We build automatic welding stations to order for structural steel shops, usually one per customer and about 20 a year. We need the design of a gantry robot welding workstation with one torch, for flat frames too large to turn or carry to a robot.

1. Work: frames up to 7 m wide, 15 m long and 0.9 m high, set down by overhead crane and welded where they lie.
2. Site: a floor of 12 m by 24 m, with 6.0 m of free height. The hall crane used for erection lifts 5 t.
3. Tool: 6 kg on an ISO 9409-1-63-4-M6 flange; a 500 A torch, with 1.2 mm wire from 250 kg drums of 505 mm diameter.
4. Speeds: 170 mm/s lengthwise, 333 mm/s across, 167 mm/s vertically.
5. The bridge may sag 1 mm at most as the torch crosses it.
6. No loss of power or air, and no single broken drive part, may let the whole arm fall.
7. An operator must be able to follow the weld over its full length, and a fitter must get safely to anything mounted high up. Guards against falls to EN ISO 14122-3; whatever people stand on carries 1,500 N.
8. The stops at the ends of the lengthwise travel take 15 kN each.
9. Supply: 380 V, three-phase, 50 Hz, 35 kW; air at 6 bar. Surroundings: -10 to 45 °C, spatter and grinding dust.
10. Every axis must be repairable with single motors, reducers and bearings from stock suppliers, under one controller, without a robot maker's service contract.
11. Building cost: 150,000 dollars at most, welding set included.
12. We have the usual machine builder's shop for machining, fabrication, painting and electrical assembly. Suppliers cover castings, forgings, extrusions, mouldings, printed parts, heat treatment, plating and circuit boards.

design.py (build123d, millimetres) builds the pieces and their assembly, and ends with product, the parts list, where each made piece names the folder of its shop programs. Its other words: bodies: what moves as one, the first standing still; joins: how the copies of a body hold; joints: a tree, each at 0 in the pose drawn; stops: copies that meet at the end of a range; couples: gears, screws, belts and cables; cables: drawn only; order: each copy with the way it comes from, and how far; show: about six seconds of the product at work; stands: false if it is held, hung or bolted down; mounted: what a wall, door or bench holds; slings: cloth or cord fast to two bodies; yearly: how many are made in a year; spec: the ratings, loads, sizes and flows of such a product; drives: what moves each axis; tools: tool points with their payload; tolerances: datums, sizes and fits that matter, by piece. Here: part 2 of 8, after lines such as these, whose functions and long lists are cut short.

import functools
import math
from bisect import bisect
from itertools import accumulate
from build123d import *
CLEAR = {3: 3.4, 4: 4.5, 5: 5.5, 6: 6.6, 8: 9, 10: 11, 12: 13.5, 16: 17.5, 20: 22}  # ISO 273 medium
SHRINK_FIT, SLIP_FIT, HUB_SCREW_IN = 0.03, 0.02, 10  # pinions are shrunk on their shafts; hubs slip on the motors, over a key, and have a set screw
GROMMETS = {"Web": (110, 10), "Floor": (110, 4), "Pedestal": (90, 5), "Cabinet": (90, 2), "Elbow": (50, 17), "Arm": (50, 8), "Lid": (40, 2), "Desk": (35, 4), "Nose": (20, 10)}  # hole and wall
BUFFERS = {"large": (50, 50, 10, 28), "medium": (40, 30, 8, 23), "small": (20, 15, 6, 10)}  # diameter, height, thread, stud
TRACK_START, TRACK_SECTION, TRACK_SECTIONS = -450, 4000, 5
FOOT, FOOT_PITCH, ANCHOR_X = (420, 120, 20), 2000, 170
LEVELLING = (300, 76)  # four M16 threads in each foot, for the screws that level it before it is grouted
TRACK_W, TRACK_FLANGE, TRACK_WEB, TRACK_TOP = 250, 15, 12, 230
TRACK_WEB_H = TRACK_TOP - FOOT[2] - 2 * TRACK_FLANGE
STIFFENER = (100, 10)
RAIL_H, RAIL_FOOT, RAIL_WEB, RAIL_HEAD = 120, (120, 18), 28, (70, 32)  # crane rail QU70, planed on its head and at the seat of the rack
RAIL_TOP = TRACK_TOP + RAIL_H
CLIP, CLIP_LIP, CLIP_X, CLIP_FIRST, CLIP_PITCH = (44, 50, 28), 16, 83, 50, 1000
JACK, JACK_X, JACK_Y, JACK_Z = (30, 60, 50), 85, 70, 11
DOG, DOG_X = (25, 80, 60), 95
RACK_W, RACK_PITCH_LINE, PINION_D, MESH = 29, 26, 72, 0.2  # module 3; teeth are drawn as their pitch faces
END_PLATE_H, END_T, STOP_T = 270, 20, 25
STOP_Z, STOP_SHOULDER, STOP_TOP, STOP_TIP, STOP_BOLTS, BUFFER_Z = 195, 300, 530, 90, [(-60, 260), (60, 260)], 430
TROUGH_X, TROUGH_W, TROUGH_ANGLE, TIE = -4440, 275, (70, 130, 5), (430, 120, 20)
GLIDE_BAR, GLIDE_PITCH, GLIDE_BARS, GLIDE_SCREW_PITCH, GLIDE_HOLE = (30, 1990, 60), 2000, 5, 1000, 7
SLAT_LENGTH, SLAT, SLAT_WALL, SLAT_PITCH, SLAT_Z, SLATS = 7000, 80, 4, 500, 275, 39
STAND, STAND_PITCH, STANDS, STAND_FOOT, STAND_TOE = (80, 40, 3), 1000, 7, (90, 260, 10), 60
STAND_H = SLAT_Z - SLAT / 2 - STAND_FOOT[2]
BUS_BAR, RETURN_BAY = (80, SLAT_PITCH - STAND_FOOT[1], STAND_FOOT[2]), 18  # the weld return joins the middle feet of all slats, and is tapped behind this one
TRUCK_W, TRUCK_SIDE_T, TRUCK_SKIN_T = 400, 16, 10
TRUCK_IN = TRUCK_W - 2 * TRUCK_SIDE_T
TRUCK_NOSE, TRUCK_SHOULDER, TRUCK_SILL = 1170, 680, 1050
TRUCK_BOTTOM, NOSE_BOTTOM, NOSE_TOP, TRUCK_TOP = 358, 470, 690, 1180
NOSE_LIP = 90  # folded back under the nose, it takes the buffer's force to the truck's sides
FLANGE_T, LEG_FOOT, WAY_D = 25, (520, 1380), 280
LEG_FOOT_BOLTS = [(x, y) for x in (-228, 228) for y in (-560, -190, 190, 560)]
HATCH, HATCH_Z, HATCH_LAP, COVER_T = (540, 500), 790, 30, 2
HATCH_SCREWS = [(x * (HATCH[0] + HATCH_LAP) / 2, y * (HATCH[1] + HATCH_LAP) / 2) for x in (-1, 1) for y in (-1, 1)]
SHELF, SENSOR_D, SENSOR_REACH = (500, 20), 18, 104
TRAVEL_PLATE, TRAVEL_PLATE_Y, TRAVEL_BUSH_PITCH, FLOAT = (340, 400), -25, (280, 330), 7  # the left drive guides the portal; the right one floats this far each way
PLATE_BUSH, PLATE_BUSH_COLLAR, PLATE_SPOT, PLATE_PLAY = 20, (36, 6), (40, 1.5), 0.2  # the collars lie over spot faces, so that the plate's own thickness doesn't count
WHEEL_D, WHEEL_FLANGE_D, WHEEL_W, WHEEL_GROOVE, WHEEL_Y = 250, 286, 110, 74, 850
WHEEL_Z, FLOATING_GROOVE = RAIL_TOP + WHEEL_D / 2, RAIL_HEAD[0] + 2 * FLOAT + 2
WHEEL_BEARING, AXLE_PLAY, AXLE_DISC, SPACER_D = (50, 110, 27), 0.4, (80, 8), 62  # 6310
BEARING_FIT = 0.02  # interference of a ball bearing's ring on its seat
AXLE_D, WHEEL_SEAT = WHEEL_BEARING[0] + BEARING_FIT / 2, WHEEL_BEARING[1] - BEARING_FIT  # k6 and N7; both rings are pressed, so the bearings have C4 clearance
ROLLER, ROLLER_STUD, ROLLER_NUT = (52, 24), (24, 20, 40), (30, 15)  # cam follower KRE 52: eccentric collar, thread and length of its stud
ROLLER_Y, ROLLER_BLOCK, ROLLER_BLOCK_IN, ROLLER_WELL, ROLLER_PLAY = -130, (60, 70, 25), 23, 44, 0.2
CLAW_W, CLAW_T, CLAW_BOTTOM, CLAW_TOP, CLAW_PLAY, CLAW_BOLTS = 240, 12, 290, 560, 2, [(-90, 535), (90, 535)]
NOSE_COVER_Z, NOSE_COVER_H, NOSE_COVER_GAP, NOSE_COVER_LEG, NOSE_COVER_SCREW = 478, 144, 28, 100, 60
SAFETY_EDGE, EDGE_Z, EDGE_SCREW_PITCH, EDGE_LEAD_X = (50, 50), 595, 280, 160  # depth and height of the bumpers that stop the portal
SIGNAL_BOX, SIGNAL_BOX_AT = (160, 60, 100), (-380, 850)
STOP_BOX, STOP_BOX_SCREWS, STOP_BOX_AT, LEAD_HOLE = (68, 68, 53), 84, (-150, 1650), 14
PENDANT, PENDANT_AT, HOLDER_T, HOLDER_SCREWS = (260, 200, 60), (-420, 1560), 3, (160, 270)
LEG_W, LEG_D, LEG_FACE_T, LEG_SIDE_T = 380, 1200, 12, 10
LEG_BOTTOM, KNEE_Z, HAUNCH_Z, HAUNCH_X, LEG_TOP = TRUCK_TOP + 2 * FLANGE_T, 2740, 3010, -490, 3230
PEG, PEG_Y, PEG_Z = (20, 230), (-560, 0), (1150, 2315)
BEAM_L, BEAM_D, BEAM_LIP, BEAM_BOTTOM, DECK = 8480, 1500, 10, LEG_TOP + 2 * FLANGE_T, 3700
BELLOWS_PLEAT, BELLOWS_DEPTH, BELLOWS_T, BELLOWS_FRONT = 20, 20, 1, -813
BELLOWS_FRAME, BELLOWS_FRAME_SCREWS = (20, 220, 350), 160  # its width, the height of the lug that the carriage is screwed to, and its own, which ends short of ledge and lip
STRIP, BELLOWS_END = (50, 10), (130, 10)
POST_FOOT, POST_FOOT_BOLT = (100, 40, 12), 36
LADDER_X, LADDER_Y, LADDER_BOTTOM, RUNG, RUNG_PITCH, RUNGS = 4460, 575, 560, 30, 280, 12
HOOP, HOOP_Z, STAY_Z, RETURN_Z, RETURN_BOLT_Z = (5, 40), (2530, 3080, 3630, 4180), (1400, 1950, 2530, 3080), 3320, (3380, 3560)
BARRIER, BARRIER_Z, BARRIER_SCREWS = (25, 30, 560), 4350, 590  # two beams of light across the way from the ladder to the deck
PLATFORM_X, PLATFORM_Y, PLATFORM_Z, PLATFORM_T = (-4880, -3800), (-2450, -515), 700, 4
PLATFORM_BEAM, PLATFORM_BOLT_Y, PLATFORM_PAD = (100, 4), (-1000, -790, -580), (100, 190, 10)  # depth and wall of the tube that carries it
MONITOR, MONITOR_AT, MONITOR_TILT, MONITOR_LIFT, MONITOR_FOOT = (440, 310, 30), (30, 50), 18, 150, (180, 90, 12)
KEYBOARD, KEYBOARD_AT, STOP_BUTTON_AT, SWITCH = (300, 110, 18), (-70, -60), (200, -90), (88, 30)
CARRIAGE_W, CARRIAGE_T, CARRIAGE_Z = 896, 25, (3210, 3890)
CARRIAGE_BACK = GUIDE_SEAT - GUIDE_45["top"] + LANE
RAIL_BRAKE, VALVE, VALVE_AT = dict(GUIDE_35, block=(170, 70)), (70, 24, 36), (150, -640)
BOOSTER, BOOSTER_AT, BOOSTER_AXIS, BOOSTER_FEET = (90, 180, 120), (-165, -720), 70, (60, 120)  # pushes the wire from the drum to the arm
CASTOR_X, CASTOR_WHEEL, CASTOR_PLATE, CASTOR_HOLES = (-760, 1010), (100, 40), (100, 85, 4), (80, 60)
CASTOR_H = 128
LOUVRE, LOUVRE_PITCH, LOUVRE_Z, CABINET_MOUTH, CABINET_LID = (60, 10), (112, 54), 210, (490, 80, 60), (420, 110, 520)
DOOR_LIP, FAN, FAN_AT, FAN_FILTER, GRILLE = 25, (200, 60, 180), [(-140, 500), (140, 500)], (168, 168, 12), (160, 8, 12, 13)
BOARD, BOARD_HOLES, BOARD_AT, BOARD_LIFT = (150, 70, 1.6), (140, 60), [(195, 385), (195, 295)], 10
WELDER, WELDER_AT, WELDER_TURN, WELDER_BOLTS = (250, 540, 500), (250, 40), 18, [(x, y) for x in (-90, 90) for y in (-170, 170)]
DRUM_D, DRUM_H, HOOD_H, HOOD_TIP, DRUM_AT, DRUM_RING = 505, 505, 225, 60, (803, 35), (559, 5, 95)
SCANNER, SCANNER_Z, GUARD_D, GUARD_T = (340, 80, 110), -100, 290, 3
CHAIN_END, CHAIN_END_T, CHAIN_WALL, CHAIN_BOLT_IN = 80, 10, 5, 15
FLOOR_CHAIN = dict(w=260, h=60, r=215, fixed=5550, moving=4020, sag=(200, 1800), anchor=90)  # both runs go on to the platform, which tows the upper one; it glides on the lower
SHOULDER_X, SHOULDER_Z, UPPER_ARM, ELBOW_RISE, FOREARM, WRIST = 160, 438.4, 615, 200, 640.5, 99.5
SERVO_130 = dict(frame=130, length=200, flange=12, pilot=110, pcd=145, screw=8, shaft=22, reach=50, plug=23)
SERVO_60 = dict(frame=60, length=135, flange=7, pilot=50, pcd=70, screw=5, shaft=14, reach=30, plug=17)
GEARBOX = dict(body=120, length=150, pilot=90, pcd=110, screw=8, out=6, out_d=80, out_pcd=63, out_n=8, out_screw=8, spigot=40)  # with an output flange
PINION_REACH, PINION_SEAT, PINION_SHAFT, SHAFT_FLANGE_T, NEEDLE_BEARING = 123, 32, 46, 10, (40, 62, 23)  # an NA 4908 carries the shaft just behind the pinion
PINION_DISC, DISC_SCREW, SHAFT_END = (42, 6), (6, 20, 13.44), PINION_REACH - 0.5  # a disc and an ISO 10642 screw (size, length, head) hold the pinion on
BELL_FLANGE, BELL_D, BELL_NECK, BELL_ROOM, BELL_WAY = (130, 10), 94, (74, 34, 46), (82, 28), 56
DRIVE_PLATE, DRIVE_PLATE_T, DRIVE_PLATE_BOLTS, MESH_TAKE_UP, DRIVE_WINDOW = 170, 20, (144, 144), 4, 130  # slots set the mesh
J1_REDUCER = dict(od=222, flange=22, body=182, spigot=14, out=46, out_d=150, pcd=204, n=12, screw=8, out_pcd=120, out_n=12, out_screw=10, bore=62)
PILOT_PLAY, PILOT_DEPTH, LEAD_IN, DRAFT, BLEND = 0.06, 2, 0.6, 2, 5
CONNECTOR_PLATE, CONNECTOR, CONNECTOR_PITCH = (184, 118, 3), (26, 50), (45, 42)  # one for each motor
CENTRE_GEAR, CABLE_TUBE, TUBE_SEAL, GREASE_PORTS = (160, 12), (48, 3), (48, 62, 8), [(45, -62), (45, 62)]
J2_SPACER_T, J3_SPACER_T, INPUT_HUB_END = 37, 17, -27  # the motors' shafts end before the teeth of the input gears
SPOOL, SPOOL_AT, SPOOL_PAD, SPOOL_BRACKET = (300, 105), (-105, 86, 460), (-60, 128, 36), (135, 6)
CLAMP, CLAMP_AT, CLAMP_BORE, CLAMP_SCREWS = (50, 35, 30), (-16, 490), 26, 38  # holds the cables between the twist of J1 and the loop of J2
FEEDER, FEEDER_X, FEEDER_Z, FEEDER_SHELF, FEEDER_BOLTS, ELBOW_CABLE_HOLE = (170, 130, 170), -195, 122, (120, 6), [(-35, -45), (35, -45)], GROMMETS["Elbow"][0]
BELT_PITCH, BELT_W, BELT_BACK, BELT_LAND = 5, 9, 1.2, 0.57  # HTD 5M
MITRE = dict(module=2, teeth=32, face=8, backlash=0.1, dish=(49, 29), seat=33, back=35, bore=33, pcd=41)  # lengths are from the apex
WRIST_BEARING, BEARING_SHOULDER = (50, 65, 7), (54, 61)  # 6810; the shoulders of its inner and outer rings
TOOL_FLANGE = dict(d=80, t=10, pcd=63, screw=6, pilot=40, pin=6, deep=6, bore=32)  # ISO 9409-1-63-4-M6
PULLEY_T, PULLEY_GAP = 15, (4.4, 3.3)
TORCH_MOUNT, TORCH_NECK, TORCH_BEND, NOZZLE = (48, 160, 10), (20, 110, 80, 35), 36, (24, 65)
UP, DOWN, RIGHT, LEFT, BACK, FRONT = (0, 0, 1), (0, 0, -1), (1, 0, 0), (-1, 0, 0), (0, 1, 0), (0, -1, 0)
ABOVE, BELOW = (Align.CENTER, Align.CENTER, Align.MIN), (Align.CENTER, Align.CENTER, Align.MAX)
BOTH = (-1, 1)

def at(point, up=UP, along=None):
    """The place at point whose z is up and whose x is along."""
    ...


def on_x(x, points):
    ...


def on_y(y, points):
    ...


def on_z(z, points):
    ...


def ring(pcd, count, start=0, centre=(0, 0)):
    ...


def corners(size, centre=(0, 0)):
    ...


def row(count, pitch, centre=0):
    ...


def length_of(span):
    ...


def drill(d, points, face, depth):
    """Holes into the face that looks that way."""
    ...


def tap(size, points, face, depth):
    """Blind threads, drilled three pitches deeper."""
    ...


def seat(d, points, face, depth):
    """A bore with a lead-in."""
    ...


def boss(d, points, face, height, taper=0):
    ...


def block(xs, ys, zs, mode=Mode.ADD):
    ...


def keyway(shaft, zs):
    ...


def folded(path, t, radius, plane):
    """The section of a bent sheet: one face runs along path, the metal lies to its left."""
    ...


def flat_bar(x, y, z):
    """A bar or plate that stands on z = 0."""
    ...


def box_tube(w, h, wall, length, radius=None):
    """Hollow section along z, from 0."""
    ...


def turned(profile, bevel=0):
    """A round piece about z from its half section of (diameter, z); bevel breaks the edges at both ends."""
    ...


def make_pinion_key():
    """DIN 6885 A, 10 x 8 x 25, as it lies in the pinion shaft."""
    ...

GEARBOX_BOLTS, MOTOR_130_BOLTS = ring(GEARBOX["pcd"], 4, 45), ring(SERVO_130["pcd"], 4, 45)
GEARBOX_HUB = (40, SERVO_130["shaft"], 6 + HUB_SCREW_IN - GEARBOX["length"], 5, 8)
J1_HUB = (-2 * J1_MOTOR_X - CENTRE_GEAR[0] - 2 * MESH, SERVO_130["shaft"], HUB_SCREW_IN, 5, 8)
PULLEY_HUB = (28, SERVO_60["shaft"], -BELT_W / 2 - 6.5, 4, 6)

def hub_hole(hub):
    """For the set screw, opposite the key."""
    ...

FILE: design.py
def make_gearbox_housing():
    length = GEARBOX["length"]
    with BuildPart() as housing:
        Cylinder(GEARBOX["body"] / 2, length, align=BELOW)
        with BuildSketch(Plane.XY.offset(-length)):  # motor adapter
            RectangleRounded(SERVO_130["frame"], SERVO_130["frame"], 9)
        extrude(amount=40)
        boss(GEARBOX["pilot"], [(0, 0, 0)], UP, 5)
        block_depth = 60
        drill(GEARBOX["out_d"] + 0.1, [(0, 0, 5)], UP, block_depth)
        drill(91, [(0, 0, -39.9)], UP, block_depth - 39.8)  # room of the planet carrier
        drill(40.1, [(0, 0, -length)], DOWN, length - block_depth)
        drill(SERVO_130["pilot"], [(0, 0, -length)], DOWN, 4)
        drill(GEARBOX["screw"], on_z(0, GEARBOX_BOLTS), UP, 18)
        drill(SERVO_130["screw"], on_z(-length, MOTOR_130_BOLTS), DOWN, 16)
        drill(10, [(-SERVO_130["frame"] / 2, 0, GEARBOX_HUB[2])], LEFT, SERVO_130["frame"] / 2)  # for the key of the set screw
    return housing.part


def make_gearbox_output():
    d, out = GEARBOX["out_d"], GEARBOX["out"]
    with BuildPart() as carrier:
        add(turned([(0, -60), (90, -60), (90, -40), (d, -40), (d, out), (0, out)], 0.5))
        seat(GEARBOX["spigot"], [(0, 0, out)], UP, 5)
        drill(GEARBOX["out_screw"], on_z(out, ring(GEARBOX["out_pcd"], GEARBOX["out_n"])), UP, 17)
    return carrier.part


def make_gearbox_input():
    end, shaft = 6 - GEARBOX["length"], SERVO_130["shaft"]
    d, bore, floor = GEARBOX_HUB[0], shaft + SLIP_FIT, end + SERVO_130["reach"]
    with BuildPart() as sun:
        add(turned([(bore, end), (d, end), (d, -60.5), (0, -60.5), (0, floor), (bore, floor)]))
        keyway(shaft, (end, floor))
        hub_hole(GEARBOX_HUB)
    return sun.part


def make_cycloidal_case(unit):
    """The flange seats on z = 0 and the output looks up."""
    bore, top, low = unit["out_d"] + 0.1, unit["out"] - 4, -unit["spigot"]
    with BuildPart() as case:
        add(turned([(bore, low), (unit["body"] - PILOT_PLAY, low), (unit["body"] - PILOT_PLAY, 0), (unit["od"], 0), (unit["od"], unit["flange"]), (unit["body"], unit["flange"]), (unit["body"], top),
                    (bore, top), (bore, 20), (bore + 8, 20), (bore + 8, 0), (bore, 0)], 0.5))
        drill(CLEAR[unit["screw"]], on_z(0, ring(unit["pcd"], unit["n"])), DOWN, unit["flange"])
    return case.part


def make_cycloidal_output(unit):
    d, low, spur = unit["out_d"], -unit["spigot"], 0.28 * unit["body"]
    cranks = ring(unit["bore"] - 2 + 2 * MESH + spur, 3)
    with BuildPart() as carrier:
        add(turned([(unit["bore"], low), (d, low), (d, 0.05), (d + 8, 0.05), (d + 8, 19.95), (d, 19.95), (d, unit["out"] - 3), (d - PILOT_PLAY, unit["out"] - 3), (d - PILOT_PLAY, unit["out"]), (unit["bore"], unit["out"])], 0.5))
        if unit is J1_REDUCER:  # race of the centre gear
            drill(unit["bore"] + 6, [(0, 0, 20.05)], UP, 10.1)
        boss(14, on_z(low, cranks), DOWN, 2)  # three crankshafts with their spur gears
        boss(spur, on_z(low - 2, cranks), DOWN, 8)
        drill(unit["out_screw"], on_z(unit["out"], ring(unit["out_pcd"], unit["out_n"])), UP, 1.6 * unit["out_screw"])
    return carrier.part


def make_input_gear(hub, servo, unit):
    """Its teeth are on a solid stub, beyond the motor's shaft."""
    d, bore, low, teeth = hub[0], servo["shaft"] + SLIP_FIT, hub[2] - HUB_SCREW_IN, unit["bore"] - 2
    floor = low + servo["reach"] - 4
    with BuildPart() as gear:
        add(turned([(bore, low), (d, low), (d, INPUT_HUB_END), (teeth, INPUT_HUB_END), (teeth, 12), (0, 12), (0, floor), (bore, floor)], 0.5))
        keyway(servo["shaft"], (low, floor))
        hub_hole(hub)
    return gear.part


CENTRE_GEAR_Z = -J1_REDUCER["spigot"] - 12


def make_centre_gear():
    hub, bore = J1_REDUCER["bore"] - 2, CABLE_TUBE[0] + 2
    low, seat = CENTRE_GEAR_Z - CENTRE_GEAR[1], J1_REDUCER["bore"] - 0.1
    return turned([(bore, low), (CENTRE_GEAR[0], low), (CENTRE_GEAR[0], CENTRE_GEAR_Z), (hub, CENTRE_GEAR_Z), (hub, -12), (seat, -12), (seat, 10), (seat + 6, 10), (seat + 6, 20), (seat, 20), (seat, 30), (bore, 30)])


def make_j1_pinion():
    d, bore = J1_HUB[0], SERVO_130["shaft"] + SLIP_FIT
    with BuildPart() as pinion:
        add(turned([(bore, 0), (d, 0), (d, 30), (bore, 30)], 0.5))
        keyway(SERVO_130["shaft"], (0, 30))
        hub_hole(J1_HUB)
    return pinion.part


def wave_input_end(unit):
    return unit["out"] + 1 - unit["length"]


def make_wave_housing(unit):
    """The flange seats on z = 0, the output looks up and the hollow input shaft down."""
    body, room, top, shaft = unit["body"] - PILOT_PLAY, unit["out_d"] + 0.1, unit["out"] - 3, unit["shaft"] + 0.1
    with BuildPart() as housing:
        add(turned([(shaft, -unit["depth"]), (body, -unit["depth"]), (body, 0), (unit["od"], 0), (unit["od"], unit["flange"]), (body, unit["flange"]), (body, top),
                    (room, top), (room, 10), (room + 4, 10), (room + 4, 2), (shaft, 2)], 0.5))
        drill(CLEAR[unit["screw"]], on_z(0, ring(unit["pcd"], unit["n"], 15)), DOWN, unit["flange"])
    return housing.part


def make_wave_output(unit):
    d, bore = unit["out_d"] - PILOT_PLAY, unit["shaft"] + 0.1
    with BuildPart() as output:
        add(turned([(bore, 2.05), (d + 4, 2.05), (d + 4, 9.95), (d, 9.95), (d, unit["out"]), (bore, unit["out"])], 0.4))
        drill(unit["out_screw"], on_z(unit["out"], ring(unit["out_pcd"], unit["out_n"])), UP, 2 * unit["out_screw"] + 1)
    return output.part


def make_wave_generator(unit):
    low, neck, top = wave_input_end(unit), -unit["depth"] - 0.1, unit["out"] + 1
    with BuildPart() as shaft:
        add(turned([(unit["bore"], low), (unit["in_d"] - PILOT_PLAY, low), (unit["in_d"] - PILOT_PLAY, neck), (unit["shaft"], neck), (unit["shaft"], top), (unit["bore"], top)], 0.4))
        drill(unit["in_screw"], on_z(low, ring(unit["in_pcd"], 6)), DOWN, neck - low - 0.4)
    return shaft.part


def pulley_r(teeth):
    return teeth * BELT_PITCH / (2 * math.pi)


def belt_centres(belt):
    r1, r2, length = pulley_r(belt[0]), pulley_r(belt[1]), belt[2] * BELT_PITCH
    run = length - math.pi * (r1 + r2)
    return (run + math.sqrt(run ** 2 - 8 * (r2 - r1) ** 2)) / 4


def pulley_section(teeth):
    tip = pulley_r(teeth) - BELT_LAND
    with BuildSketch() as wheel:
        Circle(tip)
        with PolarLocations(tip, teeth):
            SlotOverall(*PULLEY_GAP, mode=Mode.SUBTRACT)
    return wheel.sketch


def make_pulley(teeth):
    """The belt runs on z = 0 and the hub lies below it."""
    face = BELT_W / 2 + 1
    with BuildPart() as pulley:
        extrude(pulley_section(teeth), amount=face, both=True)
        boss(2 * pulley_r(teeth) + 5, [(0, 0, face), (0, 0, -face - 1.5)], UP, 1.5)
        boss(PULLEY_HUB[0], [(0, 0, -face - 1.5)], DOWN, 8)
        Hole((SERVO_60["shaft"] + SLIP_FIT) / 2)
        keyway(SERVO_60["shaft"], (-face - 9.5, face + 1.5))
        hub_hole(PULLEY_HUB)
    return pulley.part


def make_belt(belt):
    """The motor's pulley turns about z, the driven one lies along x. The teeth are left out."""
    centres = belt_centres(belt)

    def loop(offset):
        r1, r2 = pulley_r(belt[0]) + offset, pulley_r(belt[1]) + offset
        s = (r1 - r2) / centres
        c = math.sqrt(1 - s * s)
        with BuildSketch() as face:
            with BuildLine():
                Line((r1 * s, r1 * c), (centres + r2 * s, r2 * c))
                ThreePointArc((centres + r2 * s, r2 * c), (centres + r2, 0), (centres + r2 * s, -r2 * c))
                Line((centres + r2 * s, -r2 * c), (r1 * s, -r1 * c))
                ThreePointArc((r1 * s, -r1 * c), (-r1, 0), (r1 * s, r1 * c))
            make_face()
        return face.sketch

    with BuildPart() as band:
        extrude(loop(BELT_BACK), amount=BELT_W / 2, both=True)
        extrude(loop(-BELT_LAND), amount=BELT_W, both=True, mode=Mode.SUBTRACT)
    return band.part


MITRE_R, MITRE_BOLTS = MITRE["module"] * MITRE["teeth"] / 2, ring(MITRE["pcd"], 8)


def mitre_gap(scale):
    """A tooth gap on the back cone, scaled about the apex; its flanks are involutes."""
    m, r, pressure = MITRE["module"], MITRE_R * math.sqrt(2), math.radians(20)

    def flank(radius, side):
        roll = math.acos(r * math.cos(pressure) / radius)
        half = (math.pi * m / 4 + MITRE["backlash"] / 2) / r + math.tan(roll) - roll - math.tan(pressure) + pressure
        return scale * (radius * math.cos(half) - r), scale * side * radius * math.sin(half)

    left, right = [[flank(r + k * m, side) for k in (-1.25, 0, 1.25)] for side in BOTH]
    with BuildSketch(Plane((scale * MITRE_R, 0, scale * MITRE_R), x_dir=(1, 0, -1), z_dir=(1, 0, 1))) as gap:
        with BuildLine():
            ThreePointArc(*left)
            Line(left[-1], right[-1])
            ThreePointArc(*right[::-1])
            Line(right[0], left[0])
        make_face()
    return gap.sketch


def make_mitre_gear():
    """The apex is the origin. The gaps lie a quarter pitch off the bolts, so that two like gears mesh."""
    (dish, floor), back, hub = MITRE["dish"], MITRE["back"], WRIST_BEARING[0] + 2 * SLIP_FIT
    tip, toe = MITRE["module"] / math.sqrt(2), 1 - MITRE["face"] / (MITRE_R * math.sqrt(2))
    heel = (2 * (MITRE_R + tip), MITRE_R - tip)
    with BuildPart() as gear:
        add(turned([(MITRE["bore"], floor), (dish, floor), (dish, 2 * toe * MITRE_R - dish / 2), (toe * heel[0], toe * heel[1]), heel, (2 * (2 * MITRE_R - back + 0.5), back - 0.5),
                    (BEARING_SHOULDER[0], back - 0.5), (BEARING_SHOULDER[0], back), (hub, back), (hub, MITRE["seat"]), (MITRE["bore"], MITRE["seat"])]))
        gap = loft([mitre_gap(toe - 0.05), mitre_gap(1.05)], ruled=True, mode=Mode.PRIVATE)
        with PolarLocations(0, MITRE["teeth"], 90 / MITRE["teeth"]):
            add(gap, mode=Mode.SUBTRACT)
        drill(CLEAR[4], on_z(floor, MITRE_BOLTS), DOWN, MITRE["seat"] - floor)
    return gear.part


def make_tube_seal():
    bore, od, width = TUBE_SEAL
    return turned([(bore, 0), (od, 0), (od, width), (od - 3, width), (od - 3, 2), (bore + 3, 2), (bore + 3, width - 2), (bore, width - 2)])


def chain_bolts(chain, run):
    pitch = chain["anchor"] if run == "fixed" and "anchor" in chain else chain["w"] - 2 * CHAIN_BOLT_IN
    return [(chain[run] - CHAIN_END / 2, side * pitch / 2) for side in BOTH]


def chain_dip(chain):
    """Points of a long moving run, as (x, drop): it comes down on the fixed run and rises again."""
    if "sag" not in chain:
        return []
    (top, foot), drop = chain["sag"], 2 * (chain["r"] - chain["h"] - 1)
    return [(top, 0), (foot, drop), (chain["moving"] - foot, drop), (chain["moving"] - top, 0)]


def make_chain(chain):
    """An energy chain that turns about z, with both runs along x and the fixed one at -y. The links are drawn as one stiff band."""
    def band(inset):
        outer, inner, fixed, moving = chain["r"] - inset, chain["r"] - chain["h"] + inset, chain["fixed"] + inset, chain["moving"] + inset
        with BuildSketch() as face:
            with BuildLine():
                Polyline((0, -outer), (fixed, -outer), (fixed, -inner), (0, -inner))
                ThreePointArc((0, -inner), (-inner, 0), (0, inner))
                Polyline((0, inner), *[(x, inner - drop) for x, drop in dip], (moving, inner), (moving, outer), *[(x, outer - drop) for x, drop in dip[::-1]], (0, outer))
                ThreePointArc((0, outer), (-outer, 0), (0, -outer))
            make_face()
        return face.sketch

    inside, dip = chain["w"] / 2 - CHAIN_WALL, chain_dip(chain)
    with BuildPart() as links:
        extrude(band(0), amount=chain["w"] / 2, both=True)
        extrude(band(CHAIN_WALL), amount=inside, both=True, mode=Mode.SUBTRACT)
        block((chain["fixed"] - CHAIN_END, chain["fixed"]), (chain["h"] - chain["r"], CHAIN_WALL - chain["r"]), (-inside, inside), Mode.SUBTRACT)
        drill(CLEAR[6], on_y(-chain["r"], chain_bolts(chain, "fixed")), FRONT, CHAIN_WALL)
    return links.part


def make_chain_end(chain):
    """The bracket at the moving end."""
    with BuildPart() as end:
        block((chain["moving"] - CHAIN_END, chain["moving"]), (chain["r"], chain["r"] + CHAIN_END_T), (-chain["w"] / 2, chain["w"] / 2))
        drill(6, on_y(chain["r"], chain_bolts(chain, "moving")), FRONT, CHAIN_END_T)
    return end.part


GLIDE_SCREWS = row(2, GLIDE_SCREW_PITCH)


def make_glide_bar():
    """It lies against the trough's wall, at x = 0, as high as the chain's lower run."""
    w, length, h = GLIDE_BAR
    with BuildPart() as bar:
        block((0, w), (-length / 2, length / 2), (0, h))
        chamfer(bar.edges().filter_by(Axis.X).group_by(Axis.Z)[-1], 5)
        drill(6, [(0, y, h / 2) for y in GLIDE_SCREWS], LEFT, 14)
    return bar.part


BELLOWS_SPAN = (CARRIAGE_W / 2 - 10, BEAM_L / 2 - BELLOWS_FRAME[0])  # between its frames
BELLOWS_BACK = BELLOWS_FRONT + BELLOWS_DEPTH + BELLOWS_T
BELLOWS_H = DECK - STRIP[1] - BEAM_BOTTOM - 3
BELLOWS_Z = BEAM_BOTTOM + BELLOWS_H / 2


def make_bellows():
    length = length_of(BELLOWS_SPAN)
    folds = 2 * round(length / BELLOWS_PLEAT)
    face = [(k * length / folds, k % 2 * BELLOWS_DEPTH) for k in range(folds + 1)]
    with BuildPart() as bellows:
        with BuildSketch():
            Polygon(*face, *[(x, y + BELLOWS_T) for x, y in face[::-1]], align=None)
        extrude(amount=BELLOWS_H / 2, both=True)
    return bellows.part


FRAME_SCREWS = row(2, BELLOWS_FRAME_SCREWS)
FRAME_LUG = CARRIAGE_BACK - BELLOWS_FRONT


def make_bellows_frame():
    """The bar at each end of the pleats, whose front lies on y = 0; it is screwed on from the front or from the end."""
    (w, lug, h), depth = BELLOWS_FRAME, BELLOWS_DEPTH + BELLOWS_T
    with BuildPart() as frame:
        block((-w / 2, w / 2), (0, depth), (-h / 2, h / 2))
        block((-w / 2, w / 2), (FRAME_LUG, 0), (-lug / 2 + 15, lug / 2 - 15))
        drill(6, [(0, FRAME_LUG, z) for z in FRAME_SCREWS], FRONT, 14)
        drill(6, [(w / 2, depth / 2, 2 * z) for z in FRAME_SCREWS], RIGHT, 14)
    return frame.part


CASTOR_AXLE = CASTOR_WHEEL[0] / 2 - CASTOR_H


def make_castor_fork():
    cheek = CASTOR_WHEEL[1] / 2 + 0.3
    with BuildPart() as fork:
        Box(*CASTOR_PLATE, align=BELOW)
        for y in (-cheek, cheek + 4):
            with BuildSketch(Plane.XZ.offset(-y)):
                Polygon((-30, 0), (-18, CASTOR_AXLE - 16), (18, CASTOR_AXLE - 16), (30, 0), align=None)
            extrude(amount=4)
        boss(12, [(0, -cheek, CASTOR_AXLE)], BACK, 2 * cheek)
        drill(CLEAR[8], on_z(0, corners(CASTOR_HOLES)), UP, CASTOR_PLATE[2])
    return fork.part


def make_castor_wheel():
    d, w = CASTOR_WHEEL
    return turned([(12.1, -w / 2), (d, -w / 2), (d, w / 2), (12.1, w / 2)], 2)


def make_limit_switch():
    with BuildPart() as switch:
        Cylinder(SENSOR_D / 2, SENSOR_REACH, align=BELOW)
        with BuildSketch():
            RegularPolygon(12, 6, major_radius=False)
        extrude(amount=5)
        Cylinder(6, 15, align=ABOVE)
    return switch.part


def module_bolts(size, centre=(0, 0)):
    return [(centre[0], centre[1] + side * (size[2] / 2 + 8)) for side in BOTH]


def make_module(size):
    """A unit for the cabinet's panel, which lies on y = 0, with a lug above and below."""
    w, d, h = size
    with BuildPart() as unit:
        block((-w / 2, w / 2), (0, d - 10), (-h / 2, h / 2))
        block((-10, 10), (0, 3), (-h / 2 - 15, h / 2 + 15))
        for z in (-h / 3, 0, h / 3):  # plug-in terminals
            block((8 - w / 2, w / 2 - 8), (d - 10, d), (z - h / 10, z + h / 10))
        drill(CLEAR[4], on_y(0, module_bolts(size)), FRONT, 3)
    return unit.part


def make_standoff():
    with BuildPart() as post:
        with BuildSketch():
            RegularPolygon(5.5 / 2, 6, major_radius=False)
        extrude(amount=BOARD_LIFT)
        Cylinder(3 / 2, 6, align=BELOW)
        drill(3, [(0, 0, BOARD_LIFT)], UP, 7)
    return post.part


def make_fan():
    size, depth, pitch = FAN
    with BuildPart() as fan:
        with BuildSketch():
            RectangleRounded(size, size, 6)
            Circle(size / 2 - 3, mode=Mode.SUBTRACT)
        extrude(amount=depth)
        Cylinder(size / 5, depth, align=ABOVE)
        with PolarLocations(size / 3, 7):
            with Locations(Location((0, 0, depth / 2), (40, 0, 0))):
                Box(size / 3 - 2, size / 4, 1.5)
        drill(4, on_z(0, corners((pitch, pitch))), DOWN, 12)
    return fan.part


def make_filter_mat():
    return flat_bar(CABINET_MOUTH[0] + 30, CABINET_MOUTH[1] + 16, 12)


def make_fan_filter():
    return flat_bar(*FAN_FILTER)


def welder_outline(inset=0):
    d, h = WELDER[1] / 2 - inset, WELDER[2] - inset
    with BuildSketch(Plane.YZ) as side:
        Polygon((-d, 20 + inset), (d, 20 + inset), (d, h), (60 - d, h), (-d, h - 170), align=None)
        fillet(side.vertices(), 40 - inset / 2)
    return side.sketch


WELDER_GRILLES = [(70, 140), (200, 300)]


def make_welding_source():
    w, d, h = WELDER
    with BuildPart() as case:
        extrude(welder_outline(), amount=w / 2 - 3, both=True)
        fillet(case.faces().filter_by(Axis.X).edges(), 14)
        boss(40, on_z(0, WELDER_BOLTS), UP, 25)  # feet
        drill(8, on_z(0, WELDER_BOLTS), DOWN, 16)
        block((-14, 14), (-d / 3, d / 3), (h - 5, h + 22))  # handle
    return case.part


def make_welding_source_panels():
    w, d, h = WELDER
    lean = math.atan2(60, 170)
    with BuildPart() as panels:
        for side in BOTH:
            with Locations((side * (w / 2 - 1.5), 0, 0)):
                add(extrude(welder_outline(30), amount=1.5, both=True, mode=Mode.PRIVATE))
        for zs in WELDER_GRILLES:
            block((30 - w / 2, w / 2 - 30), (-d / 2 - 3, -d / 2), zs)
        with Locations(at((0, 28 - d / 2, h - 170 + 28 / math.tan(lean)), (0, -math.cos(lean), math.sin(lean)))):  # control face
            Box(w - 70, 110, 3, align=ABOVE)
    return panels.part


def make_wire_drum():
    return turned([(0, 0), (DRUM_D, 0), (DRUM_D, DRUM_H), (DRUM_D - 10, DRUM_H), (DRUM_D - 10, 0.7 * DRUM_H), (300, 0.7 * DRUM_H), (300, 8), (0, 8)])


def make_drum_hood():
    return turned([(DRUM_D - 10, 0), (DRUM_D, 0), (HOOD_TIP, HOOD_H), (14, HOOD_H), (14, HOOD_H - 5), (HOOD_TIP - 2, HOOD_H - 5)])


SCANNER_BOLTS = corners((SCANNER[0] - 60, SCANNER[2] - 30), (0, SCANNER_Z))


def make_scanner():
    w, d, h = SCANNER
    with BuildPart() as scanner:
        block((-w / 2, w / 2), (-d, 0), (SCANNER_Z - h / 2, SCANNER_Z + h / 2))
        fillet(scanner.edges().filter_by(Axis.Z).group_by(Axis.Y)[0], 30)
        boss(44, [(x, -d / 2, SCANNER_Z - h / 2) for x in (-120, 0, 120)], DOWN, 8)  # two cameras and the projector
        boss(40, [(0, -d / 2, SCANNER_Z + h / 2)], UP, 10)
        drill(6, on_y(0, SCANNER_BOLTS), BACK, 12)
    return scanner.part

def make_monitor():
    w, h, t = MONITOR
    with BuildPart() as monitor:
        Box(*MONITOR_FOOT, align=ABOVE)
        block((-30, 30), (5, 35), (0, MONITOR_LIFT + 30))
        with Locations(Location((0, 0, MONITOR_LIFT), (-MONITOR_TILT, 0, 0))):
            Box(w, t, h, align=ABOVE)
            with Locations((0, -t / 2, h / 2)):
                Box(w - 24, 3, h - 24, mode=Mode.SUBTRACT)
        drill(5, [(x, 0, 0) for x in (-70, 70)], DOWN, 9)
    return monitor.part


def make_keyboard():
    w, d, h = KEYBOARD
    with BuildPart() as keyboard:
        Box(w, d, h - 4, align=ABOVE)
        with Locations((0, 0, h - 4)):
            with GridLocations(20, 20, 14, 5):
                Box(16, 16, 4, align=ABOVE)
        drill(5, [(x, 0, 0) for x in (-120, 120)], DOWN, 9)
    return keyboard.part


def make_stop_button():
    return turned([(0, -45), (22, -45), (22, 0), (30, 0), (30, 14), (16, 14), (16, 22), (40, 22), (40, 30), (28, 36), (0, 36)])


STOP_BOX_BOLTS = [(0, y) for y in row(2, STOP_BOX_SCREWS)]


def make_stop_box():
    """The wall lies on z = 0; the lead leaves through it."""
    with BuildPart() as box:
        with BuildSketch():
            RectangleRounded(*STOP_BOX[:2], 6)
        extrude(amount=STOP_BOX[2])
        with BuildSketch():  # lugs
            RectangleRounded(20, STOP_BOX_SCREWS + 14, 4)
        extrude(amount=3)
        with Locations((0, 0, STOP_BOX[2])):
            add(turned([(0, 0), (30, 0), (30, 14), (16, 14), (16, 22), (40, 22), (40, 30), (28, 36), (0, 36)]))
        drill(CLEAR[4], on_z(3, STOP_BOX_BOLTS), UP, 3)
    return box.part


def make_pendant():
    """It stands on z = 0 with its back on y = 0."""
    w, h, t = PENDANT
    with BuildPart() as pendant:
        with BuildSketch(Plane.XZ):
            RectangleRounded(w, h, 25, align=(Align.CENTER, Align.MIN))
        extrude(amount=t)
        block((-w / 2 + 25, w / 2 - 75), (-t, 2 - t), (50, h - 25), Mode.SUBTRACT)  # screen
        boss(32, [(w / 2 - 38, -t, h - 40)], FRONT, 18)  # emergency stop
        boss(20, [(w / 2 - 38, -t, h - 90)], FRONT, 10)  # mode key
        block((-w / 2 - 8, -w / 2), (-t + 15, -15), (60, h - 60))  # enabling switch
    return pendant.part


HOLDER_BOLTS = [(x, HOLDER_SCREWS[1]) for x in row(2, HOLDER_SCREWS[0])]


def make_pendant_holder():
    """The wall lies on y = 0, and the pendant stands on z = 0."""
    (w, h, t), wall = PENDANT, HOLDER_T
    with BuildPart() as holder:
        block((-w / 2 - wall - 1, w / 2 + wall + 1), (-t - 2 * wall - 1, 0), (-wall, 40))
        block((-w / 2 - 1, w / 2 + 1), (-t - wall - 1, -wall), (0, 40), Mode.SUBTRACT)
        block((-100, 100), (-wall, 0), (0, HOLDER_SCREWS[1] + 15))
        drill(CLEAR[6], on_y(0, HOLDER_BOLTS), BACK, wall)
    return holder.part


def edge_screws(length):
    return row(2 * round(length / EDGE_SCREW_PITCH / 2), EDGE_SCREW_PITCH)


def make_safety_edge(length):
    """A switching bumper of foam on a rail, whose back lies on y = 0."""
    depth, h = SAFETY_EDGE
    with BuildPart() as edge:
        block((-length / 2, length / 2), (0, depth), (-h / 2, h / 2))
        fillet(edge.edges().filter_by(Axis.X).group_by(Axis.Y)[-1], 15)
        drill(5, [(x, 0, 0) for x in edge_screws(length)], FRONT, 12)
    return edge.part


BARRIER_BOLTS = row(2, BARRIER_SCREWS)


def make_light_barrier():
    """Sender or receiver; its back lies on y = 0."""
    w, depth, h = BARRIER
    with BuildPart() as bar:
        block((-w / 2, w / 2), (0, depth), (-h / 2, h / 2))
        block((-w / 2, w / 2), (0, 3), (-BARRIER_SCREWS / 2 - 10, BARRIER_SCREWS / 2 + 10))
        drill(16, [(0, depth, z) for z in row(2, h - 60)], BACK, 2)  # lenses
        drill(CLEAR[5], [(0, 0, z) for z in BARRIER_BOLTS], FRONT, 3)
    return bar.part


VALVE_BOLTS = [(x, 0) for x in row(2, VALVE[0] - 14)]


def make_brake_valve():
    length, w, h = VALVE
    with BuildPart() as valve:
        Box(length, w, 4, align=ABOVE)
        Box(length - 28, w, h, align=ABOVE)
        boss(w - 2, [(0, 0, h)], UP, 30)  # coil
        drill(CLEAR[4], on_z(4, VALVE_BOLTS), UP, 4)
    return valve.part


def make_wire_booster():
    """The wire runs along y."""
    w, length, h = BOOSTER
    with BuildPart() as booster:
        Box(*BOOSTER, align=ABOVE)
        fillet(booster.edges().filter_by(Axis.Y).group_by(Axis.Z)[-1], 12)
        boss(22, [(0, -length / 2 - 20, BOOSTER_AXIS)], BACK, length + 40)  # couplings of the conduits
        drill(6, on_z(0, corners(BOOSTER_FEET)), DOWN, 12)
    return booster.part


SWITCH_BOLTS = corners((68, 68))


def make_main_switch():
    with BuildPart() as switch:
        Box(SWITCH[0], SWITCH[0], 8, align=ABOVE)
        Cylinder(SWITCH[1], 16, align=ABOVE)
        Box(14, 2 * SWITCH[1], 34, align=ABOVE)
        Cylinder(SWITCH[1] - 1, 70, align=BELOW)
        drill(CLEAR[4], on_z(8, SWITCH_BOLTS), UP, 8)
    return switch.part


def make_ring_nut(thread):
    return turned([(thread, 0), (thread + 8, 0), (thread + 8, 6), (thread, 6)])


def make_connector():
    """The socket in the plate and its plug are drawn as one."""
    d, length = CONNECTOR
    return turned([(0, -14), (d - 6, -14), (d - 6, 0), (d + 4, 0), (d + 4, 4), (d, 4), (d, length - 14), (d - 8, length), (0, length)])


CLAMP_BOLTS = row(2, CLAMP_SCREWS)


def make_cable_clamp():
    """Its back lies on y = 0; its two halves are drawn as one."""
    w, depth, h = CLAMP
    with BuildPart() as clamp:
        block((-w / 2, w / 2), (-depth, 0), (-h / 2, h / 2))
        drill(CLAMP_BORE, [(0, -depth / 2, h / 2)], UP, h)
        drill(CLEAR[5], [(x, 0, 0) for x in CLAMP_BOLTS], BACK, depth)
    return clamp.part


SPOOL_BOLTS = [(0, -30), (0, 30)]


def make_spool_case():
    """It stays empty while the wire comes from the drum."""
    d, w = SPOOL
    with BuildPart() as case:
        Cylinder(d / 2, w, align=ABOVE)
        fillet(case.edges().sort_by(Axis.Z)[-1], 25)
        for turn, size in ((200, (150, 70, 70)), (275, (24, 50, 60))):  # outlet and catch
            with Locations(Rot(0, 0, turn) * Pos(d / 2 + size[0] / 2 - (20 if turn == 200 else 12), 0, w / 2)):
                Box(*size)
        drill(8, on_z(0, SPOOL_BOLTS), DOWN, 16)
    return case.part


FEEDER_FEET = corners((110, 80))


def make_wire_feeder():
    length, w, h = FEEDER
    axis = ELBOW_RISE - FEEDER_Z - FEEDER_SHELF[1]
    with BuildPart() as feeder:
        Box(length, w - 40, h, align=ABOVE)
        fillet(feeder.edges().filter_by(Axis.Y), 14)
        block((-length / 2 + 15, length / 2 - 15), (-w / 2 + 12, w / 2 - 12), (0, 12))
        boss(110, [(0, w / 2 - 20, axis)], BACK, 20)  # feed motor
        boss(40, on_y(20 - w / 2, corners((50, 44), (0, axis))), FRONT, 16)  # four feed rolls
        boss(34, [(length / 2, 0, axis)], RIGHT, 30)  # torch socket
        boss(18, [(-length / 2, 0, axis)], LEFT, 25)  # wire inlet
        boss(22, [(x, 0, h) for x in (-55, 55)], UP, 16)  # pressure adjusters
        drill(6, on_z(0, FEEDER_FEET), DOWN, 12)
    return feeder.part


TORCH_BOLTS = ring(TOOL_FLANGE["pcd"], 4, 45)


def make_torch_mount():
    """Its foot has the spigot and the pin of ISO 9409-1-63-4-M6."""
    (d, length, flange), spigot, deep, bore = TORCH_MOUNT, TOOL_FLANGE["pilot"] - 2 * SLIP_FIT, TOOL_FLANGE["deep"] - 1, TORCH_NECK[0]
    with BuildPart() as mount:
        add(turned([(bore, -deep), (spigot, -deep), (spigot, 0), (TOOL_FLANGE["d"], 0), (TOOL_FLANGE["d"], flange), (d, flange), (d, 70), (d - 10, 76), (d - 10, 90), (d, 96), (d, length), (bore, length)], 1))
        boss(TOOL_FLANGE["pin"] - SLIP_FIT, [(TOOL_FLANGE["pcd"] / 2, 0, 0)], DOWN, deep)
        drill(CLEAR[TOOL_FLANGE["screw"]], on_z(0, TORCH_BOLTS), DOWN, flange)
    return mount.part


def torch_point(run):
    """The point that lies so far beyond the neck's bend, and the way there; the neck bends toward x."""
    _, straight, radius, _ = TORCH_NECK
    s, c = math.sin(math.radians(TORCH_BEND)), math.cos(math.radians(TORCH_BEND))
    return (radius * (1 - c) + run * s, 0, TORCH_MOUNT[1] + straight + radius * s + run * c), (s, 0, c)


def make_torch_neck():
    d, straight, radius, tail = TORCH_NECK
    start, bend = TORCH_MOUNT[1] - 30, TORCH_MOUNT[1] + straight
    with BuildPart() as neck:
        with BuildLine():
            Line((0, 0, start), (0, 0, bend))
            TangentArc((0, 0, bend), torch_point(0)[0], tangent=UP)
            Line(torch_point(0)[0], torch_point(tail + 15)[0])
        with BuildSketch(Plane.XY.offset(start)):
            Circle(d / 2)
        sweep()
        with Locations(at(*torch_point(tail + 15), along=BACK)):  # contact tip
            Cylinder(4, NOZZLE[1] - 15, align=ABOVE)
    return neck.part


def make_gas_nozzle():
    d, length = NOZZLE
    return turned([(TORCH_NECK[0], 0), (d, 0), (d, length - 22), (d - 6, length), (d - 9, length), (TORCH_NECK[0], length - 22)])


# ================================================================ tracks and bed
CLIP_Y = [CLIP_FIRST + k * CLIP_PITCH for k in range(TRACK_SECTION // CLIP_PITCH)]


def make_track_foot():
    with BuildPart() as foot:
        Box(*FOOT, align=ABOVE)
        with GridLocations(2 * ANCHOR_X, 1, 2, 1):  # for M20 anchors
            Hole(CLEAR[20] / 2)
        with GridLocations(*LEVELLING, 2, 2):
            Hole(16 / 2)
    return foot.part


def make_track_sole():
    return flat_bar(TRACK_W, TRACK_SECTION, TRACK_FLANGE)


def make_track_web():
    return flat_bar(TRACK_WEB, TRACK_SECTION, TRACK_WEB_H)


def make_track_head():
    with BuildPart() as head:
        block((-TRACK_W / 2, TRACK_W / 2), (0, TRACK_SECTION), (-TRACK_FLANGE, 0))
        drill(12, [(side * CLIP_X, y, 0) for side in BOTH for y in CLIP_Y], UP, TRACK_FLANGE)
    return head.part


def make_track_stiffener():
    return flat_bar(*STIFFENER, TRACK_WEB_H)


def make_jack_block():
    with BuildPart() as jack:
        Box(*JACK, align=ABOVE)
        drill(12, [(JACK[0] / 2, 0, JACK_Z)], RIGHT, JACK[0])
    return jack.part


def make_limit_dog():
    with BuildPart() as dog:
        with BuildSketch(Plane.YZ) as side:
            Rectangle(DOG[1], DOG[2], align=(Align.CENTER, Align.MIN))
            fillet(side.vertices().group_by(Axis.Y)[-1], DOG[2] / 2)
        extrude(amount=DOG[0] / 2, both=True)
    return dog.part


def make_track_end():
    with BuildPart() as plate:
        block((-TRACK_W / 2, TRACK_W / 2), (-END_T, 0), (FOOT[2], FOOT[2] + END_PLATE_H))
        drill(16, on_y(0, STOP_BOLTS), BACK, END_T)
    return plate.part


def make_end_stop():
    with BuildPart() as stop:
        with BuildSketch(Plane.XZ) as face:
            Polygon((0, STOP_Z), (TRACK_W / 2, STOP_Z), (TRACK_W / 2, STOP_SHOULDER), (STOP_TIP / 2, STOP_TOP), (0, STOP_TOP), align=None)
            mirror(about=Plane.YZ)
            fillet(face.vertices().group_by(Axis.Y)[-1], 30)
            with Locations(*STOP_BOLTS, (0, BUFFER_Z)):
                Circle(CLEAR[16] / 2, mode=Mode.SUBTRACT)
        extrude(amount=STOP_T)
    return stop.part


def make_trough_tie():
    with BuildPart() as tie:
        Box(*TIE, align=ABOVE)
        with GridLocations(TIE[0] - 50, 1, 2, 1):  # for M16 anchors
            Hole(CLEAR[16] / 2)
    return tie.part


def make_trough_angle():
    w, h, t = TROUGH_ANGLE
    with BuildPart() as angle:
        with BuildSketch(Plane.XZ):
            Polygon((0, 0), (w, 0), (w, t), (t, t), (t, h), (0, h), align=None)
        extrude(amount=TRACK_SECTION / 2, both=True)
        drill(GLIDE_HOLE, [(0, y, t + GLIDE_BAR[2] / 2) for y in row(TRACK_SECTION // GLIDE_SCREW_PITCH, GLIDE_SCREW_PITCH)], LEFT, t)  # for the glide bars
    return angle.part


ANCHOR_PLATE = (TROUGH_W - 2 * TROUGH_ANGLE[0], CHAIN_END, 10)  # it lies flush between the ledges


def make_chain_anchor():
    with BuildPart() as anchor:
        Box(*ANCHOR_PLATE, align=BELOW)
        with GridLocations(FLOOR_CHAIN["anchor"], 1, 2, 1):
            Hole(6 / 2)
    return anchor.part


def make_slat():
    """Half a slat, with its top left bare for the weld current: two are butt-welded over the middle stand."""
    return box_tube(SLAT, SLAT, SLAT_WALL, SLAT_LENGTH / 2)


def make_stand():
    return box_tube(*STAND, STAND_H)


def make_stand_foot():
    w, length, t = STAND_FOOT
    with BuildPart() as foot:
        block((-w / 2, w / 2), (-STAND_TOE, length - STAND_TOE), (0, t))
        drill(CLEAR[12], [(0, length - STAND_TOE - 30, t)], UP, t)  # for an M12 anchor
    return foot.part


def make_bus_bar():
    return flat_bar(*BUS_BAR)


# ================================================================ trucks and legs
PLATFORM_BEAM_Z = PLATFORM_Z - PLATFORM_T - PLATFORM_BEAM[0] / 2
PLATFORM_BOLTS = [(y, PLATFORM_BEAM_Z + side * (PLATFORM_PAD[1] / 2 - 22)) for y in PLATFORM_BOLT_Y for side in BOTH]
NOSE_SCREWS = [(side * (TRUCK_NOSE - NOSE_COVER_SCREW + NOSE_COVER_GAP), NOSE_COVER_Z + NOSE_COVER_H / 2 + dz) for side in BOTH for dz in (-40, 40)]
TRAVEL_PINION_X = RAIL_WEB / 2 + RACK_PITCH_LINE + PINION_D / 2
SHELF_TOP = TRUCK_BOTTOM + SHELF[1]
SENSOR_AT = (-DOG_X, 150)
TRAVEL_PLATE_TOP, TRAVEL_BUSHES = SHELF_TOP + DRIVE_PLATE_T, corners(TRAVEL_BUSH_PITCH, (0, TRAVEL_PLATE_Y))
ROLLERS = [(side * (RAIL_HEAD[0] + ROLLER_PLAY + ROLLER[0]) / 2, ROLLER_Y) for side in BOTH]


def truck_side():
    with BuildPart() as side:
        with BuildSketch(Plane.YZ):
            Polygon((0, TRUCK_BOTTOM), (TRUCK_SILL, TRUCK_BOTTOM), (TRUCK_NOSE, NOSE_BOTTOM), (TRUCK_NOSE, NOSE_TOP), (TRUCK_SHOULDER, TRUCK_TOP), (0, TRUCK_TOP), align=None)
            mirror(about=Plane.YZ)
            with Locations((-WHEEL_Y, WHEEL_Z), (WHEEL_Y, WHEEL_Z)):
                Circle((WHEEL_BEARING[0] + AXLE_PLAY) / 2, mode=Mode.SUBTRACT)
        extrude(amount=TRUCK_SIDE_T)
        drill(6, on_x(0, NOSE_SCREWS), LEFT, TRUCK_SIDE_T)
    return side.part


def make_truck_outer_side():
    with BuildPart() as side:
        add(truck_side())
        drill(12, [(0, -y, z) for y, z in PLATFORM_BOLTS], LEFT, TRUCK_SIDE_T)  # for the platform
        drill(4, on_x(0, module_bolts(SIGNAL_BOX, SIGNAL_BOX_AT)), LEFT, TRUCK_SIDE_T)
    return side.part


def make_truck_inner_side():
    with BuildPart() as side:
        add(truck_side())
        with BuildSketch(Plane.YZ):
            with Locations((0, HATCH_Z)):
                RectangleRounded(*HATCH, 40)
        extrude(amount=TRUCK_SIDE_T, mode=Mode.SUBTRACT)
        drill(6, [(0, y, HATCH_Z + z) for y, z in HATCH_SCREWS], LEFT, TRUCK_SIDE_T)
    return side.part


def make_truck_nose():
    chin = Vector(TRUCK_NOSE, NOSE_BOTTOM)
    lip = chin + (Vector(TRUCK_SILL, TRUCK_BOTTOM) - chin).normalized() * NOSE_LIP
    with BuildPart() as nose:
        extrude(folded([lip, chin, (TRUCK_NOSE, NOSE_TOP), (TRUCK_SHOULDER, TRUCK_TOP)], TRUCK_SKIN_T, 16, Plane.YZ), amount=TRUCK_IN / 2, both=True)
        drill(10, on_y(TRUCK_NOSE, CLAW_BOLTS), BACK, TRUCK_SKIN_T)
        drill(GROMMETS["Nose"][0], [(EDGE_LEAD_X, TRUCK_NOSE, EDGE_Z)], BACK, TRUCK_SKIN_T)
    return nose.part


def make_drive_shelf():
    """Its windows leave the drive room to float."""
    with BuildPart() as shelf:
        with BuildSketch():
            Rectangle(TRUCK_IN, SHELF[0])
            with Locations((TRAVEL_PINION_X, 0)):
                SlotOverall(DRIVE_WINDOW + 2 * FLOAT, DRIVE_WINDOW, mode=Mode.SUBTRACT)
            with Locations((0, ROLLER_Y)):
                RectangleRounded(2 * (ROLLERS[1][0] + ROLLER_BLOCK[0] - ROLLER_BLOCK_IN + FLOAT + 6), ROLLER_BLOCK[1] + 12, 5, mode=Mode.SUBTRACT)
            with Locations(SENSOR_AT):
                SlotOverall(SENSOR_D + 2 * FLOAT + 6, SENSOR_D + 6, mode=Mode.SUBTRACT)
            with Locations(*TRAVEL_BUSHES):
                Circle(12 / 2, mode=Mode.SUBTRACT)
        extrude(amount=SHELF[1])
    return shelf.part


def bell_holes():
    with BuildSketch(mode=Mode.PRIVATE) as holes:
        Circle(BELL_D / 2 + 0.25)
        with Locations(*GEARBOX_BOLTS):
            Circle(CLEAR[GEARBOX["screw"]] / 2)
    return holes.sketch


def travel_plate(shift):
    """It carries the drive, its two rollers and the limit switch, and is held down by four bushes."""
    with BuildPart() as plate:
        with BuildSketch():
            with Locations((0, TRAVEL_PLATE_Y)):
                RectangleRounded(*TRAVEL_PLATE, 10)
            with Locations((TRAVEL_PINION_X, 0)):
                add(bell_holes(), mode=Mode.SUBTRACT)
            with Locations(SENSOR_AT):
                Circle(SENSOR_D / 2, mode=Mode.SUBTRACT)
            with Locations(*ROLLERS):  # for the socket that locks each eccentric
                Circle(ROLLER_WELL / 2, mode=Mode.SUBTRACT)
            with Locations(*TRAVEL_BUSHES):
                if shift:
                    SlotOverall(PLATE_BUSH + 2 * shift, PLATE_BUSH, mode=Mode.SUBTRACT)
                else:
                    Circle(PLATE_BUSH / 2, mode=Mode.SUBTRACT)
        extrude(amount=DRIVE_PLATE_T)
        for end in {-shift, shift}:
            drill(PLATE_SPOT[0], [(x + end, y, DRIVE_PLATE_T) for x, y in TRAVEL_BUSHES], UP, PLATE_SPOT[1])
    return plate.part


def make_guiding_plate():
    return travel_plate(0)


def make_floating_plate():
    return travel_plate(FLOAT)


def make_plate_bush():
    (collar, t), d, top = PLATE_BUSH_COLLAR, PLATE_BUSH - PLATE_PLAY, DRIVE_PLATE_T - PLATE_SPOT[1] + PLATE_PLAY
    return turned([(CLEAR[12], 0), (d, 0), (d, top), (collar, top), (collar, top + t), (CLEAR[12], top + t)], 0.5)


def drive_plate_blank():
    with BuildPart() as plate:
        with BuildSketch():
            RectangleRounded(DRIVE_PLATE, DRIVE_PLATE, 6)
            add(bell_holes(), mode=Mode.SUBTRACT)
        extrude(amount=DRIVE_PLATE_T)
    return plate.part


def make_drive_plate():
    """For the cross and lift drives; the rack lies along y."""
    with BuildPart() as plate:
        add(drive_plate_blank())
        with BuildSketch():
            with GridLocations(*DRIVE_PLATE_BOLTS, 2, 2):
                SlotOverall(CLEAR[10] + MESH_TAKE_UP, CLEAR[10])
        extrude(amount=DRIVE_PLATE_T, mode=Mode.SUBTRACT)
    return plate.part


NEEDLE_Z = PINION_REACH - RACK_W - 2 - NEEDLE_BEARING[2]


def make_bearing_bell():
    """It lies on the gearbox's face, at z = 0."""
    (flange, t), (neck, shoulder, slope), (room, floor) = BELL_FLANGE, BELL_NECK, BELL_ROOM
    pilot, seat_d, end = GEARBOX["pilot"] + PILOT_PLAY, NEEDLE_BEARING[1] - BEARING_FIT, NEEDLE_Z + NEEDLE_BEARING[2]
    with BuildPart() as bell:
        add(turned([(pilot, 0), (flange, 0), (flange, t), (BELL_D, t), (BELL_D, shoulder), (neck, slope), (neck, end), (seat_d, end), (seat_d, NEEDLE_Z), (BELL_WAY, NEEDLE_Z),
                    (BELL_WAY, floor), (room, floor), (room, 6), (pilot, 6)], 0.6))
        drill(CLEAR[GEARBOX["screw"]], on_z(0, GEARBOX_BOLTS), DOWN, t)
    return bell.part


def pinion_shaft_blank(stock=0):
    """stock is left on the journal and the seat, for grinding."""
    out, journal, seat_d, shoulder = GEARBOX["out"], NEEDLE_BEARING[0] + BEARING_FIT / 2 + 2 * stock, PINION_SEAT + 2 * stock, PINION_REACH - RACK_W
    spigot, flange = GEARBOX["spigot"] - SLIP_FIT, GEARBOX["out_d"] - 1
    return turned([(0, out - 4), (spigot, out - 4), (spigot, out), (flange, out), (flange, out + SHAFT_FLANGE_T), (PINION_SHAFT, out + SHAFT_FLANGE_T), (PINION_SHAFT, NEEDLE_Z),
                   (journal, NEEDLE_Z), (journal, shoulder), (seat_d, shoulder), (seat_d, SHAFT_END), (0, SHAFT_END)], 0.6)


def make_pinion_shaft():
    with BuildPart() as shaft:
        add(pinion_shaft_blank())
        drill(CLEAR[GEARBOX["out_screw"]], on_z(GEARBOX["out"], ring(GEARBOX["out_pcd"], GEARBOX["out_n"])), DOWN, SHAFT_FLANGE_T)
        add(make_pinion_key(), mode=Mode.SUBTRACT)
        tap(DISC_SCREW[0], [(0, 0, SHAFT_END)], UP, DISC_SCREW[1])
    return shaft.part


def make_pinion_disc():
    (d, t), (size, _, head) = PINION_DISC, DISC_SCREW
    with BuildPart() as disc:
        Cylinder(d / 2, t, align=BELOW)
        CounterSinkHole(CLEAR[size] / 2, head / 2, counter_sink_angle=90)
    return disc.part


def make_roller_block():
    """Two rollers clasp the rail's head beside the pinion; their eccentrics set the mesh, which the wheels' side play would spoil."""
    w, length, t = ROLLER_BLOCK
    with BuildPart() as seat_block:
        block((-ROLLER_BLOCK_IN, w - ROLLER_BLOCK_IN), (-length / 2, length / 2), (0, t))
        Hole(ROLLER_STUD[0] / 2)
    return seat_block.part


def joint_flange(hole):
    with BuildPart() as flange:
        with BuildSketch():
            RectangleRounded(*LEG_FOOT, 10)
            Circle(WAY_D / 2, mode=Mode.SUBTRACT)
            with Locations(*LEG_FOOT_BOLTS):
                Circle(hole / 2, mode=Mode.SUBTRACT)
        extrude(amount=FLANGE_T)
    return flange.part


def make_truck_flange():
    return joint_flange(20)


def make_leg_foot():
    return joint_flange(CLEAR[20])


def make_hatch():
    with BuildPart() as hatch:
        with BuildSketch(Plane.YZ):
            RectangleRounded(HATCH[0] + 2 * HATCH_LAP, HATCH[1] + 2 * HATCH_LAP, 12)
            with Locations(*HATCH_SCREWS):
                Circle(CLEAR[6] / 2, mode=Mode.SUBTRACT)
        extrude(amount=-COVER_T)
    return hatch.part


def make_nose_cover():
    x, y = TRUCK_W / 2 + COVER_T, TRUCK_NOSE + NOSE_COVER_GAP
    with BuildPart() as cover:
        extrude(folded([(x, y - NOSE_COVER_LEG), (x, y), (-x, y), (-x, y - NOSE_COVER_LEG)], COVER_T, 3, Plane.XY.offset(NOSE_COVER_Z)), amount=NOSE_COVER_H, dir=UP)
        drill(CLEAR[6], on_x(x, NOSE_SCREWS[2:]), RIGHT, 2 * x)
        drill(CLEAR[5], [(dx, y, EDGE_Z) for dx in edge_screws(TRUCK_W)], BACK, COVER_T)
        drill(LEAD_HOLE, [(EDGE_LEAD_X, y, EDGE_Z)], BACK, COVER_T)
    return cover.part


def make_rail_claw():
    """It sweeps the rail and hooks under the inner side of its head."""
    head, top, under = RAIL_HEAD[0] / 2 + FLOAT + CLAW_PLAY, RAIL_TOP + CLAW_PLAY, RAIL_TOP - RAIL_HEAD[1] - CLAW_PLAY
    hook = RAIL_WEB / 2 + FLOAT + CLAW_PLAY
    with BuildPart() as claw:
        with BuildSketch(Plane.XZ):
            Polygon((-CLAW_W / 2, CLAW_TOP), (-CLAW_W / 2, top), (-80, CLAW_BOTTOM + 6), (-hook, CLAW_BOTTOM + 6), (-hook, under), (-head, under), (-head, top), (CLAW_W / 2, top), (CLAW_W / 2, CLAW_TOP), align=None)
            with Locations(*CLAW_BOLTS):
                Circle(CLEAR[10] / 2, mode=Mode.SUBTRACT)
            with Locations((0, BUFFER_Z)):
                Circle(BUFFERS["large"][2] / 2, mode=Mode.SUBTRACT)
        extrude(amount=CLAW_T / 2, both=True)
    return claw.part


def flanged_wheel(groove):
    seat, depth, web = WHEEL_SEAT, WHEEL_BEARING[2], WHEEL_BEARING[1] - 12
    half = [(web, WHEEL_W / 2 - depth), (seat, WHEEL_W / 2 - depth), (seat, WHEEL_W / 2), (WHEEL_FLANGE_D, WHEEL_W / 2), (WHEEL_FLANGE_D, groove / 2), (WHEEL_D, groove / 2)]
    return turned(half + [(d, -z) for d, z in half[::-1]], 1)


def make_wheel():
    return flanged_wheel(WHEEL_GROOVE)


def make_floating_wheel():
    return flanged_wheel(FLOATING_GROOVE)


def make_axle():
    with BuildPart() as axle:
        Cylinder(AXLE_D / 2, TRUCK_W)
        chamfer(axle.edges().filter_by(GeomType.CIRCLE), 1)
        tap(16, [(0, 0, TRUCK_W / 2)], UP, 30)
        tap(16, [(0, 0, -TRUCK_W / 2)], DOWN, 30)
    return axle.part


def spacer(length):
    bore = WHEEL_BEARING[0] + 1
    return turned([(bore, 0), (SPACER_D, 0), (SPACER_D, length), (bore, length)], 0.5)


def make_outer_spacer():
    return spacer((TRUCK_IN - WHEEL_W) / 2 - 0.2)


def make_inner_spacer():
    return spacer(WHEEL_W - 2 * WHEEL_BEARING[2])


def make_axle_disc():
    with BuildPart() as disc:
        Cylinder(AXLE_DISC[0] / 2, AXLE_DISC[1], align=ABOVE)
        Hole(CLEAR[16] / 2)
    return disc.part


LEG_INSIDE = [(HAUNCH_X, LEG_TOP), (HAUNCH_X, HAUNCH_Z), (-LEG_W / 2, KNEE_Z), (-LEG_W / 2, LEG_BOTTOM)]
STAY_BOLTS = [(side * LADDER_Y, z + end * POST_FOOT_BOLT) for side in BOTH for z in STAY_Z for end in BOTH]


def make_leg_face():
    with BuildPart() as face:
        with BuildSketch(Plane.XZ):
            Polygon(*LEG_INSIDE, (LEG_W / 2, LEG_BOTTOM), (LEG_W / 2, LEG_TOP), align=None)
        extrude(amount=LEG_FACE_T / 2, both=True)
    return face.part


def make_leg_inner_wall():
    with BuildPart() as wall:
        extrude(folded(LEG_INSIDE, LEG_SIDE_T, 16, Plane.XZ), amount=LEG_D / 2 - LEG_FACE_T, both=True)
        drill(6, [(-LEG_W / 2, s * y, PEG_Z[1]) for y in PEG_Y for s in BOTH], LEFT, LEG_SIDE_T)  # for the pegs' plug welds
    return wall.part
